A prosthetics clinic needs a waterproof, passive carbon fibre prosthetic foot for active leg amputees. They walk in the sea, in swimming pools and on wet, uneven ground, where each side of the foot must yield by itself. The foot should soften heel strike and return energy at push-off without power or regular lubrication. Some wearers use thong sandals.

The clinic fits, inspects and repairs the feet itself. It must be able to exchange the heel for a harder or softer one with hand tools, and keep the rest of the foot. Water must drain and rinse out.

The foot goes into an existing cosmetic shell and connects to the standard receiver on the leg, which has four M8 set screws. That receiver needs a male pyramid 12.5 mm high and 20.2 mm over its corners, with faces leaning 15°, on a dome of 25 mm radius.

The maker is a small composites and machining workshop. Its moulds must be simple two-part tools, and assembly is by hand.

| Need | Target or limit |
|---|---|
| Version | Left, size 25, 147 mm build height in the shell |
| Wearer | Up to 150 kg |
| Stumble | Twice body weight without breaking |
| Endurance | ISO 10328, two million cycles on heel and toe |
| Give under full body weight | At least 20 mm at the forefoot, 10 mm at the heel |
| Mass without shell | At most 600 g |
| Room in the shell | Shell 250 mm long outside; 80 mm wide inside at the ball |
| Sandal strap | 6 mm thick, 30 mm back from the toe tip |
| Environment | Fresh, salt and chlorinated water; −40 to 40 °C |
| Volume | 600 a year |

## Design

**What the wearer's weight does**

A 150 kg wearer weighs 1472 N. The hard case is late in the step, when all of that stands on the ball of the foot. I put the ball 40 mm ahead of the midfoot joint, which is about 125 mm ahead of the leg's axis. A blade that comes down behind the axis then sees 1472 N × 0.145 m = 213 N m just below the ankle. A stumble doubles it. At heel strike the same weight acts on the heel alone.

A hinged ankle with rubber bumpers would give the movement, but it puts a bearing in salt water and sand. Leaf springs need no bearing. One spring for heel and toe would be simplest, but the clinic couldn't then change the heel alone. So I use two: a J-shaped keel from ankle to toes, and a heel spring bolted under its midfoot.

**Two blades, each split in half**

Both are carbon-epoxy prepreg: woven skins over groups of six unidirectional plies and one twill ply at 45°. I count on 90 GPa and 1000 MPa in bending. Below the ankle the keel is 9 mm thick and 43 mm wide net of its slit. Its section modulus is 43 × 9²/6 = 580 mm³, so the stress is about 370 MPa at body weight and 740 MPa in a stumble. At 7 mm the stumble would give some 1200 MPa and break it. Toward the toes the moment falls, and inner plies drop out until the blade is 5.4 mm thick at the bolts and about 3 mm at the toes.

The heel spring leaves the keel about 43 mm behind the bolts, with the heel's contact 94 mm further back. There it is 6 mm thick and 58 mm wide net: 1472 × 94 / (58 × 6²/6) gives about 400 MPa, or 800 MPa in a stumble. As it bends, it rolls up against the keel, which shortens it and makes it stiffer.

A 1.5 mm slit runs along each blade, so the halves bend separately on uneven ground. The keel's slit turns aside ahead of the bolts and runs out into the sandal notch, which is about 7.5 mm wide at its root and 36 mm deep.

Each blade's side profile is the same across its width. Its plies therefore curve about one axis only, and a matched two-part tool can cure it. Outline and holes are cut afterwards.

**Holding the keel without weakening it**

Holes below the ankle would lie in the full moment. An 8.7 mm hole at the 9 mm section would leave 36 mm of width and concentrate stress at its edge. Instead the blade's upper end, 41 mm wide and thickened to 11 mm, lies in a channel in the back of the adapter. A plate and two M6 screws clamp it from behind. The screws sit high, 21 and 33 mm below the dome's top, and the slit ends in the lower one's hole.

The blade bears on the adapter 54.5 mm down, where the seat starts to curve away on a 200 mm radius, so there is no edge to bite into it. From there to the middle of the screws is 27.5 mm. About 216 N m at this level makes 7.9 kN of pull on the two screws together. At 10 N m each gives roughly 10/(0.2 × 0.006) = 8.3 kN, so 16.7 kN for the pair. That covers walking at nominal friction; a dry thread gives much less, and the plate can then lift slightly at each step. I therefore leave 37 mm of screw free to stretch. The plate has a 4 mm boss under the heads, 8.7 mm in all.

The same 7.9 kN shears the plies: 1.5 × 7900 / (39.5 × 11) = 27 MPa. Half the lever would double it, which is why the screws can't move down.

Carbon touching aluminium in salt water eats the aluminium. Two identical PPS-GF40 shims, bonded on, sheathe the blade's faces, edges, end and holes. They are moulded in a plain two-part tool.

**The connection to the leg**

The pyramid takes the marks and pull of the set screws. Making adapter and pyramid as one aluminium piece overloads the neck, which I estimate at 320 MPa in walking. Making the whole adapter in titanium adds about 90 g to an estimated 540 g and breaks the mass limit. So the adapter is 6061-T6, milled and hard anodised, and the pyramid is a titanium insert.

The pyramid goes in from below. A 26 mm head under the seat takes the upward pull. Two lands on a 39 mm stem take the moment: the upper is a press fit, the lower slides. A flat on the head runs along the adapter's web with 0.1 mm of play and keeps the four faces square to the foot. Both clamp screws thread into the stem, so there is no thread in aluminium and the screws lock the insert.

The adapter's side windows and front arch are blind pockets. They take out weight, but leave a solid core round the stem.

**Water, assembly and a new heel**

A TPU collar fills out the shape below the adapter. It stretches over the blade's upper end and is trapped between the blade's flare and the adapter. Three holes drain its rear pocket.

The heel joint has two M6 bolts, 34 mm apart, in T-nuts from below. Countersunk screws would cut the sole's outer plies; the T-nuts' flat flanges bear on them instead. Their barrels line up both springs. At 12 N m each bolt gives about 10 kN, against 1472 × 94/43/2 = 1.6 kN of pull at heel strike.

I press the pyramid into the adapter first. The collar goes down the blade, the shims are bonded on, and the adapter is set on from the front. Plate and screws follow from behind, then the heel spring, nuts, washers and bolts. For a new heel the clinic needs a 10 mm and a 12 mm spanner, a torque wrench and fresh thread lock.

**Against the brief**

- Wearer, 150 kg: averaged over their width, the springs carry at most about 400 MPa of 1000 at body weight. The whole load path is to be tested.
- Stumble: not met by these sums, and to be tested once changed. The springs average 740 and 800 MPa over their width, and I estimate 870 MPa at the keel's edge. The weak spots are ply shear in the clamped end, 55 MPa by the sum above and up to 64 MPa at its estimated peak, against 60 to 80 MPa, and the web's lower corner in the adapter, where I estimate 260 MPa against 240 MPa and expect slight local yielding. The web must become thicker there, until it stays below 240 MPa. The clamped end must grow from 11 to 16 mm thick, for 64 × 11/16 = 44 MPa, which makes the ankle 5 mm deeper and needs a trial fit in the shell. Its taper into the thinner blade below, and the collar round it, are still to be worked out.
- ISO 10328 endurance: not met by these sums, and to be tested once changed. Walking peaks at about 1.2 times body weight, which brings ply shear to 33 MPa, inside the 30 to 35 MPa where fatigue may begin. I estimate 39 MPa at its peak, so this is the smallest reserve worked out so far. The thicker end lowers that to 39 × 11/16 = 27 MPa. The standard's own test load for 150 kg must still replace the factor of 1.2, and the web's corner, at 260 × 1.2/2 = 156 MPa, must be worked out for fatigue. The clamp screws come next: at −40 °C and the least preload I estimate 78 MPa of amplitude at the first thread, against 60 to 89 MPa. They need a surer preload, worked out to keep the amplitude below 60 MPa; M8 screws don't fit, since their heads are 13 mm wide and the holes 12 mm apart. The model that follows has none of the changes named in this section, and must have them before its release.
- Give: missed at the forefoot. I estimate 80 N/mm for the forefoot and 115 N/mm for the heel. That makes about 18 mm at the ball, short of the 20 mm asked, and at most 13 mm at the heel, since it stiffens as it rolls up. That doesn't show the heel's 10 mm, which must be worked out with the rolling contact. The thicker clamped end bends less and takes away part of those 18 mm. Below the clamp the keel must become thinner, for 1472/20 = 73.6 N/mm or less with that end, and wider behind the ball, so that its edge stays under 1000 MPa in a stumble. Whether the shell has room for that is still to be checked. To be tested, along with the energy returned at push-off.
- Separate sides: provided by the slits; the amount is to be tested.
- Mass: estimated at 540 g, and some 570 g with the thicker clamped end, against 600 g, to be weighed.
- Shell: 240 mm long and 73 mm wide. The width is met, against 80 mm inside; the length leaves about 10 mm for both end walls and needs a trial fit.
- Build height, 147 mm: to be measured in the shell. Bare, resting on heel and nuts, the foot stands about 151 mm to the pyramid's top. If the clinic measures to there, the ankle must be shortened by 151 − 147 = 4 mm and the thickness of the shell's sole, and the give worked out again; to the dome's top it is 151 − 12.5 = 138.5 mm, which leaves 147 − 138.5 = 8.5 mm for that sole. Which is meant?
- Receiver: met as drawn, with a pyramid 12.5 mm high and 20.2 mm over its corners, faces leaning 15° and a dome of 25 mm radius.
- Sandal strap: to be tested in the shell. The gap is about 9 mm wide 30 mm back, which leaves 3 mm for the shell's two walls beside a 6 mm strap.
- Heel exchange with hand tools: met, since two bolts and no glue hold the heel. The harder and softer heels aren't in the model yet and must be drawn.
- Repair by the clinic: two screws free the keel from the adapter. How to exchange the collar, which sits below the bonded shims, is still to be worked out.
- Water and temperature: to be tested. The pyramid's top is solid, since a 7 mm deep blind hole there would save under 2 g and wouldn't drain by itself. Stainless steel touches carbon at the heel bolts, so inspections must look there for crevice corrosion.
- Volume: single-curvature lay-ups, machined metal and two-part moulds suit a small series. But 600 a year means 600 × 2/12 = 100 blades a month, and whether the workshop can cure that many must be worked out from its cure time and number of tools.

All this rests on the specified laminate and on titanium grade 5, which is Ti-6Al-4V, for the pyramid. A grade 2 neck would yield and springs of a weaker laminate could break, so a foot made with either must not be worn.

design.py (build123d, millimetres) builds the pieces and their assembly, and ends with product, the parts list, where each made piece names the folder of its shop programs. Its other words: bodies: what moves as one, the first standing still; joins: how the copies of a body hold; order: each copy with the way it comes from, and how far; show: about six seconds of the product at work; limbs: a latch, tab or flap that bends as part of its piece; carries: the load of its use; yearly: how many are made in a year; spec: the ratings, loads, sizes and flows of such a product; tolerances: datums, sizes and fits that matter, by piece.

FILE: design.py
"""Waterproof carbon prosthetic foot, size 25, left, 147 mm build, out of its cosmetic shell.

Keel, adapter, pyramid and collar are drawn in the foot's own frame: origin on top of the dome,
z up the pyramid's axis, x toward the toes.
"""
from math import acos, atan2, cos, degrees, hypot, radians, sin, sqrt, tan

from build123d import *


REACH = 250  # longer than any piece

# Pyramid: the standard four-sided male pyramid of modular limbs, for a receiver with four M8 set screws
PYRAMID_D, PYRAMID_H, PYRAMID_CHAMFER = 20.2, 12.5, 1
FACE_LEAN, NECK_AF, NECK_R, NECK_Z = 15, 13.6, 3.2, 3.7
# Its stem goes into the dome from below, and takes the ankle's moment on two lands; the head under it takes the set screws' pull.
# The upper land passes freely through the lower bore and is pressed into its own; the lower slides in, and the shank screws draw it to the wall.
# A flat on the head meets the adapter's web before the upper land grips, and keeps the four faces square to the foot.
UPPER_BORE, LOWER_BORE, BORE_STEP_Z = 20.5, 21, -14
STEM_FIT, STEM_PLAY = 0.025, 0.05  # before anodising, which closes each bore by 0.025
STEM_LEAD, LOWER_LAND_Z = 15, -16
SHOULDER_Z, HEAD_D, HEAD_T, HEAD_PLAY, FLAT_PLAY = -39, 26, 3, 0.2, 0.1
RELIEF_R, RELIEF_DEPTH = 0.8, 0.5
THREAD_X, STEM_HOLE = 0, 6.6  # both shank screws pass clear through the stem's rear half and are threaded into its front half, so that they are long enough to follow the blade as it flexes

# Adapter
DOME_R, DOME_Z, DOME_BLEND = 25, -22, 3.2  # the spherical seat of the standard receiver
DECK_Z, FOOT_Z, RIM_R = -8.5, -61, 2
NOSE_R, BACK_X, BACK_W, BACK_R = 21, -33, 46, 2.5
HIP_X, HIP_W, HIP_R = -14.5, 51, 10  # its widest place
SWEEP_X, SWEEP_R, SWEEP_EDGE_R = -20, 41.5, 0.8
ARCH_TOP, ARCH_R, ARCH_FLARE, ARCH_Z = -15, 6.5, 17, -42
WINDOW, WINDOW_R, OPENING_EDGE_R = [(-8.5, -14.5), (13, -14.5), (2, -43), (-8.5, -42)], [5.5, 8.5, 4.5, 6], 0.5
WINDOW_FLOOR_Y, ARCH_FLOOR_X = 15.5, 14.5  # windows and arch are blind, and leave a solid core round the stem
WEB_X, WEB_LEAD_Z, ROOM_R, THROAT_Z = -11, -59, 6.5, -43.5
CHANNEL_TOP, CHANNEL_R, CHANNEL_PLAY, LEAD_IN = -11, 4.5, 0.2, 0.3
RUN_OUT_Z, RUN_OUT_R = -54.5, 200  # from here down the blade's seat curves away, so that the blade bears on a crown and never on an edge
# Both screws sit high, where the blade's moment has run out; the long unclamped lever down to the crown keeps the shear between its plies low
SCREW_D, SCREW_PITCH, SCREW_L, SCREW_Z, SCREW_HOLE = 6, 1, 45, (-21, -33), 7
SCREW_HEAD, SCREW_HEAD_T, SCREW_RIM, SCREW_KEY, SCREW_SOCKET = 10, 6, 0.5, 5, 3.3  # ISO 4762, whose deep socket takes the full tightening torque
BOSS_W, BOSS_L, BOSS_R, BOSS_H = 28, 30, 9, 4  # stiffens the backing plate under the screws' heads
PLATE_HOLE = 6.6  # ISO 273 medium, which leaves each head a wide seat

# Shims: two like halves, bonded on, that sheathe the tang's faces, edges, end and holes, so that no carbon touches metal
SHIM_T, SHIM_RIM, SHIM_DEPTH, SHIM_DRAFT, BOND = 0.8, 1, 5.45, 0.5, 0.05
TANG_HOLE, SLEEVE_D, SLEEVE_BORE = 8.7, 8.5, 6.8
SHIM_END_Z = -60.2  # short of the collar, and past the crown of the seat, so that its edge and gate carry nothing

# Laminate of both springs: carbon-epoxy prepreg, laid from each face inward; the innermost plies end where the blade thins.
# A ply is (cloth, fibres' angle to the blade's length, cured thickness, GPa along the blade)
SKIN_PLY = ("2x2 twill", 0, 0.2, 55)
PLY_GROUP = [("unidirectional", 0, 0.15, 115)] * 6 + [("2x2 twill", 45, 0.2, 15)]  # repeated
LAMINATE_GPA, LAMINATE_DENSITY = 90, 1.55  # the least in bending; g/cm3

# Keel. Its seat is the flat of the midfoot; a place on it is (ahead of the bolts, above the top face)
SHANK_X, SEAT_T, BALL_W = -16.5, 5.4, 73
TANG_T, TANG_W, TANG_R = 11, 41, 5  # short inner plies thicken the blade's upper end from behind
SEAT_X, SEAT_Z, SEAT_SLOPE = 87, -130.5, 12.5
KNEE_TOP_Z, KEEL_TOP, KEEL_TOP_R = -98.5, [(-45, 0), (37, 0), (92, 14)], [48, 220, 220]
PAD_Z, KNEE_UNDER = -63, (-17.5, -106.5)
KEEL_UNDER, KEEL_UNDER_R = [(-55, -SEAT_T), (25, -SEAT_T), (92, 11)], [90, 56, 200, 120]
KEEL_EDGE_R = 0.8
TRIM_ANGLE = 25  # the waist is trimmed along this slope, which lies between the shank's normal and the seat's
WAIST, WAIST_R = [(54, TANG_W / 2), (70, 25.5), (96, 28.7), (168, BALL_W / 2)], [45, 80, 400, 150]  # (down the trim plane, half width)
BIG_TOE, BIG_TOE_R = [(48, -BALL_W / 2), (72, -31), (83, -22), (81.5, -14.5), (46, -15.5)], [90, 30, 5, 2.5]
NOTCH_ROOT, NOTCH_R = (46, -8), 3.4
LESSER_TOES, LESSER_TOES_R = [(83.5, 1), (84, 13), (66, 29), (47, BALL_W / 2)], [2.5, 14, 45, 55]
SLIT_W, SLIT_BEND, SLIT_BEND_R = 1.5, [(24, 0), (40, -12.5), (50, -12.5)], [22, 10]
SLIT_END_Z = SCREW_Z[-1]  # it ends in the lower screw's hole, inside the clamp, so that no hole lies in the full moment
BOLT_Y, BOLT_D, BOLT_L, BOLT_AF, BOLT_HEAD = 17, 6, 14, 10, 4
WASHER_D, WASHER_BORE, WASHER_T, WASHER_EDGE_R = 18, 6.4, 1.6, 0.6
LABEL_AT, LABEL_L, LABEL_W, LABEL_R, LABEL_T = (-23, 12), 18, 11, 2, 0.15

# Heel spring, drawn from midway between its bolts, on its top face
HEEL_T, HEEL_FRONT, HEEL_TIP = 5.2, 13, -152
HEEL_TOP, HEEL_TOP_R = [(-158, -24), (-141, -27.5), (-83, 0)], [39, 108]
HEEL_UNDER, HEEL_UNDER_R = [(-158, -28), (-138, -31.8), (-83, -7.2), (-18, -HEEL_T), (8.5, -HEEL_T)], [43, 120, 300, 20]
HEEL_RISE = 10  # ahead of the nuts the sole rises, so that it rolls over a round and not over its front edge
HEEL_PLAN, HEEL_PLAN_R = [(HEEL_TIP, 22), (-46, 29), (-25, 34), (HEEL_FRONT, 35.8)], [21, 100, 0, 1]
HEEL_SLIT_END, SLIT_STOP_D = -22, 4
NUT_D, NUT_AF, NUT_T, NUT_CHAMFER = 15, 12, 2.8, 0.3
NUT_FACE_D, NUT_RIM = 9, 2  # each low flange bears on the sole's outermost ply, and a spanner holds its flats
BARREL_D, BARREL_L, BARREL_HOLE = 8.3, 8.5, 8.5  # the barrels dowel the two springs together

# Collar, by sections: z, x of its back, hip and front, and its width at those three
COLLAR = [(FOOT_Z, (BACK_X, HIP_X, -10.5), (BACK_W, HIP_W, 45)),
          (-67, (-32.2, -15.5, -11.6), (45.6, 50.4, 45.8)),
          (-72, (-30.2, -16.5, -12.5), (45.4, 49.6, 46.6)),
          (-76, (-27, -17.5, -13.3), (46.6, 48.4, 47.2))]
COLLAR_RIDGE, COLLAR_SEAM, COLLAR_EDGE_R, COLLAR_HIP_R = 0.4, 0.3, 1, 6
# The blade's way through it, by sections: z, x of its back and front, and its width. Its waist stretches over the tang and grips the blade below
COLLAR_WAY = [(FOOT_Z, -27.2, -16.1, 42.8), (-70, -25.9, -16.2, 43.1), (COLLAR[-1][0], -26, -15.2, 45)]
POCKET_X, POCKET_W, POCKET_L, POCKET_DEPTH = -29.8, 2.2, 38, 6
DRAIN_D, DRAIN_Y = 1.4, (-16, 0, 16)  # through the pocket's floor

LEAN, DOME_HEIGHT = 3.8, 138.4


def sloped(origin, angle):
    """A plane whose normal leans from z toward the toes."""
    return Plane(origin, x_dir=(cos(radians(angle)), 0, -sin(radians(angle))), z_dir=(sin(radians(angle)), 0, cos(radians(angle))))


SEAT = sloped((SEAT_X, 0, SEAT_Z), SEAT_SLOPE)
TRIM = sloped((0, 0, 0), 90 - TRIM_ANGLE)
BLADE_SEAT_X = SHANK_X + SHIM_T
SHANK_BACK_X = SHANK_X - TANG_T
TANG_TOP = CHANNEL_TOP - SHIM_RIM
UPPER_D, LOWER_D = UPPER_BORE + STEM_FIT, LOWER_BORE - STEM_PLAY
HEAD_Z = SHOULDER_Z - HEAD_T
FLAT_X = WEB_X + FLAT_PLAY
PLATE_T = SHANK_BACK_X - SHIM_T - BACK_X
FLANK = degrees(atan2(HIP_W / 2, HIP_X) - acos(NOSE_R / hypot(HIP_X, HIP_W / 2)))  # where each flank runs into the round nose
BOLTS = [(0, -BOLT_Y), (0, BOLT_Y)]
SCREWS = [(0, z) for z in SCREW_Z]
ON_Z = (Align.CENTER, Align.CENTER, Align.MIN)
UNDER_Z = (Align.CENTER, Align.CENTER, Align.MAX)


def on_seat(along, above):
    point = SEAT.from_local_coords((along, 0, above))
    return point.X, point.Z


def mirrored(half):
    return [(x, -y) for x, y in reversed(half)]


def keel_side(top=TANG_TOP):
    """The laminate from the side. Inner plies drop out toward the toes, so it thins from 11 to 3."""
    with BuildSketch(Plane.XZ) as side:
        with BuildLine():
            FilletPolyline((SHANK_X, top), (SHANK_X, KNEE_TOP_Z), *(on_seat(*p) for p in KEEL_TOP), radius=KEEL_TOP_R)
            FilletPolyline((SHANK_BACK_X, top), (SHANK_BACK_X, PAD_Z), KNEE_UNDER, *(on_seat(*p) for p in KEEL_UNDER), radius=KEEL_UNDER_R)
            Line((SHANK_X, top), (SHANK_BACK_X, top))
            Line(on_seat(*KEEL_TOP[-1]), on_seat(*KEEL_UNDER[-1]))
        make_face()
    return side.sketch


def waist_outline():
    half = [(-TANG_W, TANG_W / 2), *WAIST, (REACH, BALL_W / 2)]
    with BuildSketch(TRIM) as outline:
        with BuildLine():
            FilletPolyline(*half, *mirrored(half), radius=[0, *WAIST_R, 0, 0, *WAIST_R[::-1], 0], close=True)
        make_face()
    return outline.sketch


def toe_outline():
    with BuildSketch(SEAT) as outline:
        with BuildLine():
            FilletPolyline((-REACH, -BALL_W / 2), *BIG_TOE, NOTCH_ROOT, *LESSER_TOES, (-REACH, BALL_W / 2),
                           radius=[0, *BIG_TOE_R, NOTCH_R, NOTCH_R, *LESSER_TOES_R, 0], close=True)
        make_face()
    return outline.sketch


def slit_bend():
    """Where the slit leaves the middle and crosses into the sandal notch."""
    with BuildSketch(SEAT) as outline:
        with BuildLine():
            FilletPolyline((0, 0), *SLIT_BEND, radius=SLIT_BEND_R)
            offset(amount=SLIT_W / 2, side=Side.BOTH)
        make_face()
    return outline.sketch


def tang_outline(x, top, bottom, play=0, corner=TANG_R):
    """The blade's upper end from behind; the channel, the shims and the backing plate share its shape."""
    with BuildSketch(Plane.YZ.offset(x)) as outline:
        with Locations((0, bottom)):
            Rectangle(TANG_W + 2 * play, top - bottom, align=(Align.CENTER, Align.MIN))
        fillet(outline.vertices().group_by(Axis.Y)[-1], corner)
    return outline.sketch


def rim_of(faces):
    """The edges that bound a run of faces."""
    edges = [edge for face in faces for edge in face.edges()]
    return ShapeList(edge for edge in edges if edges.count(edge) == 1)


def keel_blade():
    with BuildPart() as blade:
        extrude(keel_side(), amount=BALL_W, both=True)
        extrude(waist_outline(), amount=REACH, both=True, mode=Mode.INTERSECT)
        extrude(toe_outline(), amount=REACH, both=True, mode=Mode.INTERSECT)
    return blade.part


def keel_rim(blade):
    """The edge of the top face: down one side, round the toes and up the other."""
    top = blade.faces().filter_by(lambda f: abs(f.normal_at().Y) < 1e-6 and min(f.normal_at().X, f.normal_at().Z) > -0.1)
    return rim_of(top.sort_by(Axis.Z)[:-1]).sort_by(Axis.Z)[:-1]


def make_keel():
    blade = keel_blade()
    with BuildPart() as keel:
        add(blade)
        fillet(keel_rim(keel.part), KEEL_EDGE_R)
        with BuildSketch(Plane.YZ), Locations((0, TANG_TOP)):
            Rectangle(BALL_W, TANG_R, align=(Align.CENTER, Align.MAX))
            RectangleRounded(TANG_W, TANG_W, TANG_R, align=(Align.CENTER, Align.MAX), mode=Mode.SUBTRACT)
        extrude(amount=BACK_X, mode=Mode.SUBTRACT)
        with Locations((SEAT_X + SLIT_W, 0, SLIT_END_Z)):
            Box(REACH, SLIT_W, REACH, align=(Align.MAX, Align.CENTER, Align.MAX), mode=Mode.SUBTRACT)
        extrude(slit_bend(), amount=3 * SEAT_T, both=True, mode=Mode.SUBTRACT)
        with Locations(Plane.YZ), Locations(*SCREWS):
            Hole(TANG_HOLE / 2)
        with Locations(SEAT), Locations(*BOLTS):
            Hole(BARREL_HOLE / 2)
    return keel.part


def heel_side(front):
    nose = (front, (front - HEEL_UNDER[-1][0]) * tan(radians(HEEL_RISE)) - HEEL_T)
    with BuildSketch(Plane.XZ) as side:
        with BuildLine():
            FilletPolyline(*HEEL_TOP, (front, 0), radius=HEEL_TOP_R)
            FilletPolyline(*HEEL_UNDER, nose, radius=HEEL_UNDER_R)
            Line(HEEL_TOP[0], HEEL_UNDER[0])
            Line((front, 0), nose)
        make_face()
    return side.sketch


def heel_outline():
    with BuildSketch() as outline:
        with BuildLine():
            FilletPolyline(*HEEL_PLAN, *mirrored(HEEL_PLAN), radius=HEEL_PLAN_R + HEEL_PLAN_R[::-1], close=True)
        make_face()
    return outline.sketch


def make_heel_spring():
    with BuildPart() as heel:
        extrude(heel_side(2 * HEEL_FRONT), amount=BALL_W, both=True)
        extrude(heel_outline(), amount=REACH, both=True, mode=Mode.INTERSECT)
        with Locations((HEEL_SLIT_END, 0)):
            Box(REACH, SLIT_W, REACH, align=(Align.MAX, Align.CENTER, Align.CENTER), mode=Mode.SUBTRACT)
            Hole(SLIT_STOP_D / 2)
        with Locations(*BOLTS):
            Hole(BARREL_HOLE / 2)
    return heel.part


def adapter_outline():
    touch = (NOSE_R * cos(radians(FLANK)), NOSE_R * sin(radians(FLANK)))
    half = [touch, (HIP_X, HIP_W / 2), (BACK_X, BACK_W / 2)]
    with BuildSketch() as outline:
        with BuildLine():
            FilletPolyline(*half, *mirrored(half), radius=[HIP_R, BACK_R, BACK_R, HIP_R])
            ThreePointArc(mirrored(half)[-1], (NOSE_R, 0), touch)
        make_face()
    return outline.sketch


def crown_section():
    """Half the section of dome and deck, which is turned about the pyramid's axis."""
    with BuildSketch(Plane.XZ) as section:
        with Locations((0, DOME_Z)):
            Circle(DOME_R)
        with Locations((0, DECK_Z)):
            Rectangle(2 * HIP_W, DECK_Z - FOOT_Z, align=(Align.CENTER, Align.MAX))
        Rectangle(HIP_W, -FOOT_Z, align=(Align.MIN, Align.MAX), mode=Mode.INTERSECT)
        fillet(section.vertices().filter_by(lambda v: abs(v.Y - DECK_Z) < 0.01 and v.X < DOME_R), DOME_BLEND)
    return section.sketch


def sweep_cut():
    """What goes so that the underside sweeps up to the nose."""
    with BuildSketch(Plane.XZ) as cut:
        with Locations((SWEEP_X, FOOT_Z + SWEEP_R)):
            Rectangle(HIP_W, HIP_W, align=(Align.MIN, Align.MAX))
            Circle(SWEEP_R, mode=Mode.SUBTRACT)
    return cut.sketch


def room_outline(z=SHOULDER_Z, wider=0):
    """The way of the pyramid's head: round in front, and flat along the web."""
    half, web = HEAD_D / 2 + HEAD_PLAY + wider, WEB_X - wider
    with BuildSketch(Plane.XY.offset(z)) as outline:
        with BuildLine():
            FilletPolyline((0, half), (web, half), (web, -half), (0, -half), radius=ROOM_R + wider)
            ThreePointArc((0, -half), (half, 0), (0, half))
        make_face()
    return outline.sketch


def throat_outline():
    """Below the head, the hollow between the cheeks is open to the front."""
    with BuildSketch(Plane.XY.offset(THROAT_Z)) as outline:
        Rectangle(HIP_W, HEAD_D + 2 * HEAD_PLAY, align=(Align.MIN, Align.CENTER))
    return outline.sketch


def window_outline(y):
    with BuildSketch(Plane.XZ.offset(-y)) as outline:
        with BuildLine():
            FilletPolyline(*WINDOW, radius=WINDOW_R, close=True)
        make_face()
    return outline.sketch


def arch_outline():
    """The opening in the nose, from the front."""
    apex = ARCH_TOP - ARCH_R + ARCH_R / sin(radians(ARCH_FLARE))
    half = (apex - ARCH_Z) * tan(radians(ARCH_FLARE))
    with BuildSketch(Plane.YZ.offset(ARCH_FLOOR_X)) as outline:
        with BuildLine():
            FilletPolyline((-half, FOOT_Z - NOSE_R), (half, FOOT_Z - NOSE_R), (half, ARCH_Z), (0, apex), (-half, ARCH_Z),
                           radius=[0, 0, NOSE_R, ARCH_R, NOSE_R], close=True)
        make_face()
    return outline.sketch


def run_out_cut():
    """What goes so that the lower end of the blade's seat curves away from it."""
    with BuildSketch(Plane.XZ) as cut:
        with Locations((BLADE_SEAT_X, RUN_OUT_Z)):
            Rectangle(2 * SHIM_T, RUN_OUT_Z - FOOT_Z, align=(Align.CENTER, Align.MAX))
        with Locations((BLADE_SEAT_X + RUN_OUT_R, RUN_OUT_Z)):
            Circle(RUN_OUT_R, mode=Mode.SUBTRACT)
    return cut.sketch


def channel_outline(x=BLADE_SEAT_X, wider=0):
    return tang_outline(x, CHANNEL_TOP + wider, FOOT_Z - NOSE_R, SHIM_RIM + CHANNEL_PLAY + wider, CHANNEL_R + wider)


def adapter_skin():
    """Dome and deck on the outline, with one round along their rim."""
    with BuildPart() as skin:
        revolve(crown_section(), Axis.Z)
        extrude(adapter_outline(), amount=REACH, both=True, mode=Mode.INTERSECT)
        walls = skin.faces().filter_by(lambda f: abs(f.normal_at().Z) < 1e-6)
        fillet([e for f in walls for e in f.edges() if e.bounding_box().min.Z > DECK_Z - 0.1], RIM_R)
    return skin.part


def adapter_body():
    """The skin with its swept underside, both windows and the arch."""
    skin = adapter_skin()
    with BuildPart() as body:
        add(skin)
        extrude(sweep_cut(), amount=HIP_W, both=True, mode=Mode.SUBTRACT)
        underside = body.faces().filter_by(lambda f: f.normal_at().Z < -0.1)
        fillet([e for f in underside for e in f.edges() if e.geom_type != GeomType.LINE or e.center().X < SWEEP_X - 1], SWEEP_EDGE_R)
        for side in (-1, 1):
            extrude(window_outline(side * WINDOW_FLOOR_Y), amount=HIP_W, dir=(0, side, 0), mode=Mode.SUBTRACT)
        extrude(arch_outline(), amount=NOSE_R, dir=(1, 0, 0), mode=Mode.SUBTRACT)
    return body.part


def opening_rim(body, floor):
    """Where the walls that rise from a pocket's floor meet the skin."""
    bottom = body.faces().filter_by(floor).filter_by(lambda f: abs(floor.to_local_coords(f.center()).Z) < 1e-6)[0]
    walls = body.faces().filter_by(lambda f: any(e in bottom.edges() for e in f.edges()) and abs(f.normal_at().dot(floor.z_dir)) < 1e-6)
    return rim_of([bottom, *walls])


def window_rim(body, side):
    return opening_rim(body, Plane.XZ.offset(-side * WINDOW_FLOOR_Y))


def arch_rim(body):
    return opening_rim(body, Plane.YZ.offset(ARCH_FLOOR_X)).filter_by(lambda e: e.center().X > ARCH_FLOOR_X + 0.01)


def bore_section():
    upper, lower = UPPER_BORE / 2, LOWER_BORE / 2
    with BuildSketch(Plane.XZ) as section:
        Polygon((0, 0), (0, SHOULDER_Z), (lower + LEAD_IN, SHOULDER_Z), (lower, SHOULDER_Z + LEAD_IN), (lower, BORE_STEP_Z),
                (upper, BORE_STEP_Z + lower - upper), (upper, -LEAD_IN), (upper + LEAD_IN, 0), align=None)
    return section.sketch


def make_adapter():
    body = adapter_body()
    with BuildPart() as adapter:
        add(body)
        fillet(window_rim(adapter.part, 1) + window_rim(adapter.part, -1) + arch_rim(adapter.part), OPENING_EDGE_R)
        extrude(room_outline(), amount=REACH, dir=(0, 0, -1), mode=Mode.SUBTRACT)
        extrude(throat_outline(), amount=REACH, dir=(0, 0, -1), mode=Mode.SUBTRACT)
        loft([room_outline(WEB_LEAD_Z + LEAD_IN, -LEAD_IN), room_outline(FOOT_Z, WEB_LEAD_Z - FOOT_Z)], mode=Mode.SUBTRACT)
        extrude(channel_outline(), amount=NOSE_R, dir=(-1, 0, 0), mode=Mode.SUBTRACT)
        extrude(run_out_cut(), amount=TANG_W / 2 + SHIM_RIM + CHANNEL_PLAY, both=True, mode=Mode.SUBTRACT)
        loft([channel_outline(BACK_X + 2 * LEAD_IN, -LEAD_IN), channel_outline(BACK_X - LEAD_IN, 2 * LEAD_IN)], mode=Mode.SUBTRACT)
        revolve(bore_section(), Axis.Z, mode=Mode.SUBTRACT)
        with BuildSketch(Plane.YZ.offset(BLADE_SEAT_X)), Locations(*SCREWS):
            Circle(SCREW_HOLE / 2)
        extrude(amount=-BLADE_SEAT_X, mode=Mode.SUBTRACT)
    return adapter.part


def face_cut():
    """What goes for one face of the pyramid and its neck, in a plane through the axis."""
    centre, top = NECK_AF / 2 + NECK_R, PYRAMID_H + PYRAMID_CHAMFER
    touch = (centre - NECK_R * cos(radians(FACE_LEAN)), NECK_Z + NECK_R * sin(radians(FACE_LEAN)))
    lip = touch[0] + (top - touch[1]) * tan(radians(FACE_LEAN))
    with BuildSketch(Plane.XZ) as cut:
        with BuildLine():
            ThreePointArc(touch, (NECK_AF / 2, NECK_Z), (centre, NECK_Z - NECK_R))
            Polyline((centre, NECK_Z - NECK_R), (PYRAMID_D, NECK_Z - NECK_R), (PYRAMID_D, top), (lip, top), touch)
        make_face()
    return cut.sketch


def make_pyramid():
    r, land, stem, head = PYRAMID_D / 2, UPPER_D / 2, LOWER_D / 2, HEAD_D / 2
    lead = tan(radians(STEM_LEAD))
    relief = stem - RELIEF_DEPTH + RELIEF_R
    stem_end = (stem, SHOULDER_Z + RELIEF_R + sqrt(RELIEF_R ** 2 - (relief - stem) ** 2))
    with BuildPart() as pyramid:
        with BuildSketch(Plane.XZ):
            with BuildLine():
                Polyline(stem_end, (stem, LOWER_LAND_Z), (land, LOWER_LAND_Z + (stem - land) / lead), (land, (r - land) / lead), (r, 0),
                         (r, PYRAMID_H - PYRAMID_CHAMFER), (r - PYRAMID_CHAMFER, PYRAMID_H), (0, PYRAMID_H),
                         (0, HEAD_Z), (head - LEAD_IN, HEAD_Z), (head, HEAD_Z + LEAD_IN),
                         (head, SHOULDER_Z - LEAD_IN), (head - LEAD_IN, SHOULDER_Z), (relief, SHOULDER_Z))
                ThreePointArc((relief, SHOULDER_Z), (stem - RELIEF_DEPTH, SHOULDER_Z + RELIEF_R), stem_end)
            make_face()
        revolve(axis=Axis.Z)
        for angle in (0, 90, 180, 270):
            extrude(Rot(0, 0, angle) * face_cut(), amount=PYRAMID_D, both=True, mode=Mode.SUBTRACT)
        split(bisect_by=Plane.YZ.offset(FLAT_X), keep=Keep.TOP)
        with BuildSketch(Plane.XZ), Locations((FLAT_X, SHOULDER_Z)):  # the flat's lead-in
            Polygon((-LEAD_IN, LEAD_IN), (-LEAD_IN, -2 * LEAD_IN), (LEAD_IN, 0), (LEAD_IN, LEAD_IN), align=None)
        extrude(amount=head, both=True, mode=Mode.SUBTRACT)
        with Locations(Plane.YZ), Locations(*SCREWS):
            Hole(SCREW_D / 2)
        with BuildSketch(Plane.YZ.offset(THREAD_X)), Locations(*SCREWS):
            Circle(STEM_HOLE / 2)
        extrude(amount=-LOWER_D, mode=Mode.SUBTRACT)
    return pyramid.part


def collar_pocket():
    """Cores out the collar's back wall."""
    with BuildPart() as pocket:
        with BuildSketch(Plane.XY.offset(FOOT_Z)), Locations((POCKET_X, 0)):
            SlotOverall(POCKET_L, POCKET_W, rotation=90)
        extrude(amount=-POCKET_DEPTH, taper=3)
    return pocket.part


def collar_way(sections):
    with BuildPart() as way:
        for z, back, front, width in sections:
            with BuildSketch(Plane.XY.offset(z)), Locations(((back + front) / 2, 0)):
                Rectangle(front - back, width)
        loft(ruled=True)
    return way.part


def make_collar():
    low, way, pocket = COLLAR[-1][0], collar_way(COLLAR_WAY), collar_pocket()
    with BuildPart() as collar:
        for z, xs, widths in COLLAR:
            half = [(xs[-1] + COLLAR_RIDGE, COLLAR_SEAM), *reversed([(x, w / 2) for x, w in zip(xs, widths)])]
            with BuildSketch(Plane.XY.offset(z)):
                with BuildLine():
                    FilletPolyline((xs[-1] + COLLAR_RIDGE - COLLAR_SEAM, 0), *half, *mirrored(half),
                                   radius=[0, 0, COLLAR_EDGE_R, COLLAR_HIP_R, BACK_R, BACK_R, COLLAR_HIP_R, COLLAR_EDGE_R, 0], close=True)
                make_face()
        loft()
        add([way, pocket], mode=Mode.SUBTRACT)
        with BuildSketch(Plane.XY.offset(FOOT_Z - POCKET_DEPTH)), Locations(*((POCKET_X, y) for y in DRAIN_Y)):
            Circle(DRAIN_D / 2)
        extrude(amount=low - FOOT_Z, taper=-1, mode=Mode.SUBTRACT)
    return collar.part


def laid_flat(top, bottom, play, corner):
    """The tang's shape with the screws on its y axis."""
    return Plane.YZ.to_local_coords(tang_outline(0, top, bottom, play, corner))


def plate_outline():
    return laid_flat(CHANNEL_TOP - CHANNEL_PLAY, FOOT_Z, SHIM_RIM, TANG_R)


def boss_outline():
    with BuildSketch() as outline, Locations((0, sum(SCREW_Z) / len(SCREW_Z))):
        RectangleRounded(BOSS_W, BOSS_L, BOSS_R)
    return outline.sketch


def make_shim():
    room = Pos(0, 0, SHIM_T) * laid_flat(TANG_TOP + BOND, FOOT_Z - SHIM_DEPTH, BOND, TANG_R + BOND)
    with BuildPart() as shim:
        extrude(laid_flat(CHANNEL_TOP, SHIM_END_Z, SHIM_RIM, TANG_R + SHIM_RIM), amount=SHIM_T + SHIM_DEPTH, dir=(0, 0, 1), taper=SHIM_DRAFT)
        extrude(room, amount=SHIM_DEPTH, dir=(0, 0, 1), taper=-SHIM_DRAFT, mode=Mode.SUBTRACT)
        with BuildSketch(Plane.XY.offset(SHIM_T)), Locations(*SCREWS):
            Circle(SLEEVE_D / 2)
        extrude(amount=SHIM_DEPTH, taper=SHIM_DRAFT)
        with Locations(*SCREWS):
            Hole(SLEEVE_BORE / 2)
    return shim.part


def make_backing_plate():
    with BuildPart() as plate:
        extrude(plate_outline(), amount=PLATE_T, dir=(0, 0, -1))
        extrude(boss_outline(), amount=BOSS_H)
        with Locations(*SCREWS):
            Hole(PLATE_HOLE / 2)
    return plate.part


def make_t_nut():
    with BuildPart() as nut:
        Cylinder(NUT_D / 2, NUT_T, align=UNDER_Z)
        Cylinder(BARREL_D / 2, BARREL_L, align=ON_Z)
        rims = nut.edges().filter_by(GeomType.CIRCLE).sort_by(Axis.Z)
        chamfer(rims[-1], NUT_CHAMFER)
        chamfer(nut.edges().sort_by(Axis.Z)[0], (NUT_D - NUT_FACE_D) / 2, NUT_T - NUT_RIM, reference=nut.faces().sort_by(Axis.Z)[0])
        Box(NUT_D + 1, NUT_AF, REACH, mode=Mode.INTERSECT)
        Hole(BOLT_D / 2)
    return nut.part


def make_heel_bolt():
    with BuildPart() as bolt:
        with BuildSketch():
            RegularPolygon(BOLT_AF / 2, 6, major_radius=False)
        extrude(amount=BOLT_HEAD)
        Cone(BOLT_AF / 2 + BOLT_HEAD / tan(radians(30)), BOLT_AF / 2 - 0.2, BOLT_HEAD, align=ON_Z, mode=Mode.INTERSECT)
        Cylinder(BOLT_D / 2, BOLT_L, align=UNDER_Z)
        chamfer(bolt.edges().sort_by(Axis.Z)[0], 0.6)
    return bolt.part


def make_washer():
    with BuildPart() as washer:
        Cylinder(WASHER_D / 2, WASHER_T, align=ON_Z)
        fillet(washer.edges().sort_by(Axis.Z)[-1], WASHER_EDGE_R)
        Hole(WASHER_BORE / 2)
    return washer.part


def make_shank_screw():
    with BuildPart() as screw:
        Cylinder(SCREW_HEAD / 2, SCREW_HEAD_T, align=ON_Z)
        chamfer(screw.edges().sort_by(Axis.Z)[-1], SCREW_RIM)
        Cylinder(SCREW_D / 2, SCREW_L, align=UNDER_Z)
        chamfer(screw.edges().sort_by(Axis.Z)[0], 0.6)
        with BuildSketch(Plane.XY.offset(SCREW_HEAD_T)):
            RegularPolygon(SCREW_KEY / 2, 6, major_radius=False)
        extrude(amount=-SCREW_SOCKET, mode=Mode.SUBTRACT)
    return screw.part


def make_label():
    with BuildPart() as label:
        with BuildSketch():
            RectangleRounded(LABEL_L, LABEL_W, LABEL_R)
        extrude(amount=LABEL_T)
    return label.part


STANCE = Pos(0, 0, DOME_HEIGHT) * Rot(0, -LEAN, 0)
MIDFOOT = STANCE * SEAT.location
FORWARD = STANCE * Plane.YZ.location  # z toward the toes
REARWARD = FORWARD * Rot(0, 180, 0)

if __name__ == "__main__":
    shim, screw, washer, bolt, nut = make_shim(), make_shank_screw(), make_washer(), make_heel_bolt(), make_t_nut()
    assembly = Compound(children=[
        STANCE * make_keel(),  # Keel-1
        MIDFOOT * Pos(0, 0, -SEAT_T) * make_heel_spring(),  # Heel spring-1
        STANCE * make_adapter(),  # Adapter-1
        STANCE * make_pyramid(),  # Pyramid-1
        STANCE * make_collar(),  # Collar-1
        REARWARD * Pos(0, 0, -BLADE_SEAT_X) * shim,  # Shim-1
        FORWARD * Pos(0, 0, SHANK_BACK_X - SHIM_T) * shim,  # Shim-2
        REARWARD * Pos(0, 0, -BACK_X) * make_backing_plate(),  # Backing plate-1
        *[REARWARD * Pos(0, z, BOSS_H - BACK_X) * screw for z in SCREW_Z],  # Shank screw with thread lock
        *[MIDFOOT * Pos(*at) * washer for at in BOLTS],  # Wide washer
        *[MIDFOOT * Pos(*at, WASHER_T) * bolt for at in BOLTS],  # Heel bolt with thread lock
        *[MIDFOOT * Pos(*at, -SEAT_T - HEEL_T) * nut for at in BOLTS],  # T-nut
        MIDFOOT * Pos(*LABEL_AT) * make_label(),  # Label-1
    ])


def place(frame, *point):
    return list((frame * Pos(*point)).position)


def way(frame, *direction):
    return list((frame * Pos(*direction)).position - frame.position)


UP, DOWN, AHEAD, BEHIND = way(STANCE, 0, 0, 1), way(STANCE, 0, 0, -1), way(STANCE, 1, 0, 0), way(STANCE, -1, 0, 0)
SEAT_UP, SEAT_DOWN = way(MIDFOOT, 0, 0, 1), way(MIDFOOT, 0, 0, -1)
WEARER_N, BALL_X = round(150 * 9.81), 40  # the heaviest wearer, and how far ahead of the bolts the ball of the foot bears
(KNEE_X, KNEE_Z), (TOE_X, TOE_Z), (HEEL_X, HEEL_Z) = (-8, -98), (103, -136), (-75, -9.5)  # the middles of the lengths that bend
PLANTAR, DORSAL, TOE_LIFT, HEEL_LIFT = -10, 20, 12, 10  # how far each can bend and spring back; level walking takes about half
SHANK_COPIES = ["Adapter-1", "Pyramid-1", "Collar-1", "Shim-1", "Shim-2", "Backing plate-1",
                "Shank screw with thread lock-1", "Shank screw with thread lock-2"]

product = {
    "name": "Waterproof carbon fibre prosthetic foot",
    "yearly": 600,
    "pieces": {
        # Both springs are carbon-epoxy prepreg, laid up of SKIN_PLY and PLY_GROUP and cured in matched tools (90 GPa and 1000 MPa in bending).
        "Keel": {"folder": "keel", "material": "carbon fibre epoxy", "finish": "#24211d plastic"},
        "Heel spring": {"folder": "heel_spring", "material": "carbon fibre epoxy", "finish": "#24211d plastic"},
        "Adapter": {"folder": "adapter", "material": "aluminium 6061-T6", "finish": "black anodised"},
        "Pyramid": {"folder": "pyramid", "material": "titanium grade 5", "finish": "titanium"},
        "Collar": {"folder": "collar", "material": "TPU", "finish": "#1c1c1a plastic"},
        "Shim": {"folder": "shim", "material": "PPS-GF40", "finish": "black plastic"},
        "Backing plate": {"folder": "backing_plate", "material": "aluminium 6061-T6", "finish": "black anodised"},
        "T-nut": {"folder": "t_nut", "material": "stainless steel 316", "finish": "stainless steel"},  # cold-drawn bar
        # Screws and bolts are A4-80, tightened to 10 N m (shank) and 12 N m (heel)
        "Shank screw with thread lock": {"bought": f"ISO4762 M{SCREW_D}x{SCREW_L}", "material": "stainless steel 316", "finish": "blackened steel"},
        "Heel bolt with thread lock": {"bought": f"ISO4017 M{BOLT_D}x{BOLT_L}", "material": "stainless steel 316", "finish": "stainless steel"},
        "Wide washer": {"bought": f"wide washer ISO 7093 M{BOLT_D}, A4", "material": "stainless steel 316", "finish": "stainless steel", "grams": 2.8},
        "Label": {"bought": f"blank self-adhesive polyester label {LABEL_L} x {LABEL_W}", "material": "PET", "finish": "#b9bab6 plastic", "grams": 0.04},
    },
    "bodies": {"foot": ["Keel-1"]},
    # The adapter is anodised all over, its bores too, so no bare aluminium meets the titanium; the stem goes in wet with retaining compound.
    # Epoxy bonds the shims to the tang and closes the seam between them
    "joins": [["Pyramid-1", "Adapter-1", "press"], ["Shim-1", "Keel-1", "glue"], ["Shim-2", "Keel-1", "glue"], ["Label-1", "Keel-1", "glue"]],
    "limbs": [
        {"name": "ankle", "of": "Keel-1", "box": [[BACK_X, -BALL_W, KNEE_Z], [NOSE_R, BALL_W, 0]],
         "at": place(STANCE, KNEE_X, 0, KNEE_Z), "axis": [0, 1, 0], "range": [PLANTAR, DORSAL], "with": SHANK_COPIES},
        {"name": "big toe", "of": "Keel-1", "box": [[TOE_X, -BALL_W, -REACH], [REACH, SLIT_BEND[-1][1], KNEE_Z]],
         "at": place(STANCE, TOE_X, -BOLT_Y, TOE_Z), "axis": [0, -1, 0], "range": [0, TOE_LIFT]},
        {"name": "lesser toes", "of": "Keel-1", "box": [[TOE_X, SLIT_BEND[-1][1], -REACH], [REACH, BALL_W, KNEE_Z]],
         "at": place(STANCE, TOE_X, BOLT_Y, TOE_Z), "axis": [0, -1, 0], "range": [0, TOE_LIFT]},
        {"name": "inner heel", "of": "Heel spring-1", "box": [[-REACH, -BALL_W, -BALL_W], [HEEL_X, 0, HEEL_T]],
         "at": place(MIDFOOT, HEEL_X, -BOLT_Y, HEEL_Z), "axis": [0, 1, 0], "range": [0, HEEL_LIFT]},
        {"name": "outer heel", "of": "Heel spring-1", "box": [[-REACH, 0, -BALL_W], [HEEL_X, BALL_W, HEEL_T]],
         "at": place(MIDFOOT, HEEL_X, BOLT_Y, HEEL_Z), "axis": [0, 1, 0], "range": [0, HEEL_LIFT]},
    ],
    "order": [
        {"group": "ankle", "steps": [
            {"put": ["Adapter-1"]},
            {"put": ["Pyramid-1"], "from": DOWN, "travel": 80}]},
        {"put": ["Keel-1"]},
        {"put": ["Collar-1"], "from": UP, "travel": 75},
        {"put": ["Shim-1"], "from": AHEAD, "travel": 20},
        {"put": ["Shim-2"], "from": BEHIND, "travel": 20},
        {"put": ["@ankle"], "from": AHEAD, "travel": 30},
        {"put": ["Backing plate-1"], "from": BEHIND, "travel": 20},
        {"put": ["Shank screw with thread lock-1", "Shank screw with thread lock-2"], "from": BEHIND, "travel": 40},
        {"put": ["Heel spring-1"], "from": SEAT_DOWN, "travel": 30},
        {"put": ["T-nut-1", "T-nut-2"], "from": SEAT_DOWN, "travel": 15},
        {"put": ["Wide washer-1", "Wide washer-2"], "from": SEAT_UP, "travel": 15},
        {"put": ["Heel bolt with thread lock-1", "Heel bolt with thread lock-2"], "from": SEAT_UP, "travel": 25},
        {"put": ["Label-1"], "from": SEAT_UP, "travel": 15},
    ],
    "show": [
        {"move": {"ankle": PLANTAR, "inner heel": HEEL_LIFT, "outer heel": HEEL_LIFT}, "seconds": 0.8},  # heel strike
        {"move": {"ankle": 0, "inner heel": 0, "outer heel": 0}, "seconds": 0.6},  # foot flat
        {"move": {"ankle": DORSAL, "big toe": TOE_LIFT, "lesser toes": TOE_LIFT}, "seconds": 1.1},  # the shin rolls over the forefoot
        {"move": {"ankle": 0, "big toe": 0, "lesser toes": 0}, "seconds": 0.4},  # push-off
        {"move": {"ankle": PLANTAR / 2, "outer heel": HEEL_LIFT}, "seconds": 0.8},  # the next step, on uneven ground: each half bends by itself
        {"move": {"ankle": 0, "outer heel": 0, "inner heel": HEEL_LIFT / 2}, "seconds": 0.6},
        {"move": {"ankle": DORSAL / 2, "inner heel": 0, "lesser toes": TOE_LIFT}, "seconds": 0.7},
        {"move": {"ankle": DORSAL, "lesser toes": TOE_LIFT / 3, "big toe": TOE_LIFT}, "seconds": 0.6},
        {"move": {"ankle": 0, "lesser toes": 0, "big toe": 0}, "seconds": 0.4},
    ],
    # The foot is passive: it has no drive, cable or board, and the wearer's weight works it
    "carries": [{"on": ["Pyramid-1"], "newtons": WEARER_N}],
    "tolerances": {"Adapter": {"features": [{"at": [0, UPPER_BORE / 2, BORE_STEP_Z / 2], "size": "H7", "ra": 0.8},
                                            {"at": [0, LOWER_BORE / 2, SCREW_Z[-1]], "size": "H7", "ra": 0.8},
                                            {"at": [WEB_X, 0, THROAT_Z], "place": 0.02}]},
                   "Pyramid": {"features": [{"at": [0, UPPER_D / 2, BORE_STEP_Z / 2], "size": "js6", "ra": 0.4},
                                            {"at": [0, LOWER_D / 2, SCREW_Z[-1]], "size": "js6", "ra": 0.4},
                                            {"at": [FLAT_X, 0, HEAD_Z + HEAD_T / 2], "place": 0.02}]}},
    "spec": {"grams": 540, "use": "outdoor, wet, salt water", "celsius": [-40, 40],
             "loads": [{"on": "Keel-1", "newtons": WEARER_N, "way": UP, "at": place(MIDFOOT, BALL_X, 0, 1 - SEAT_T)}]},
}
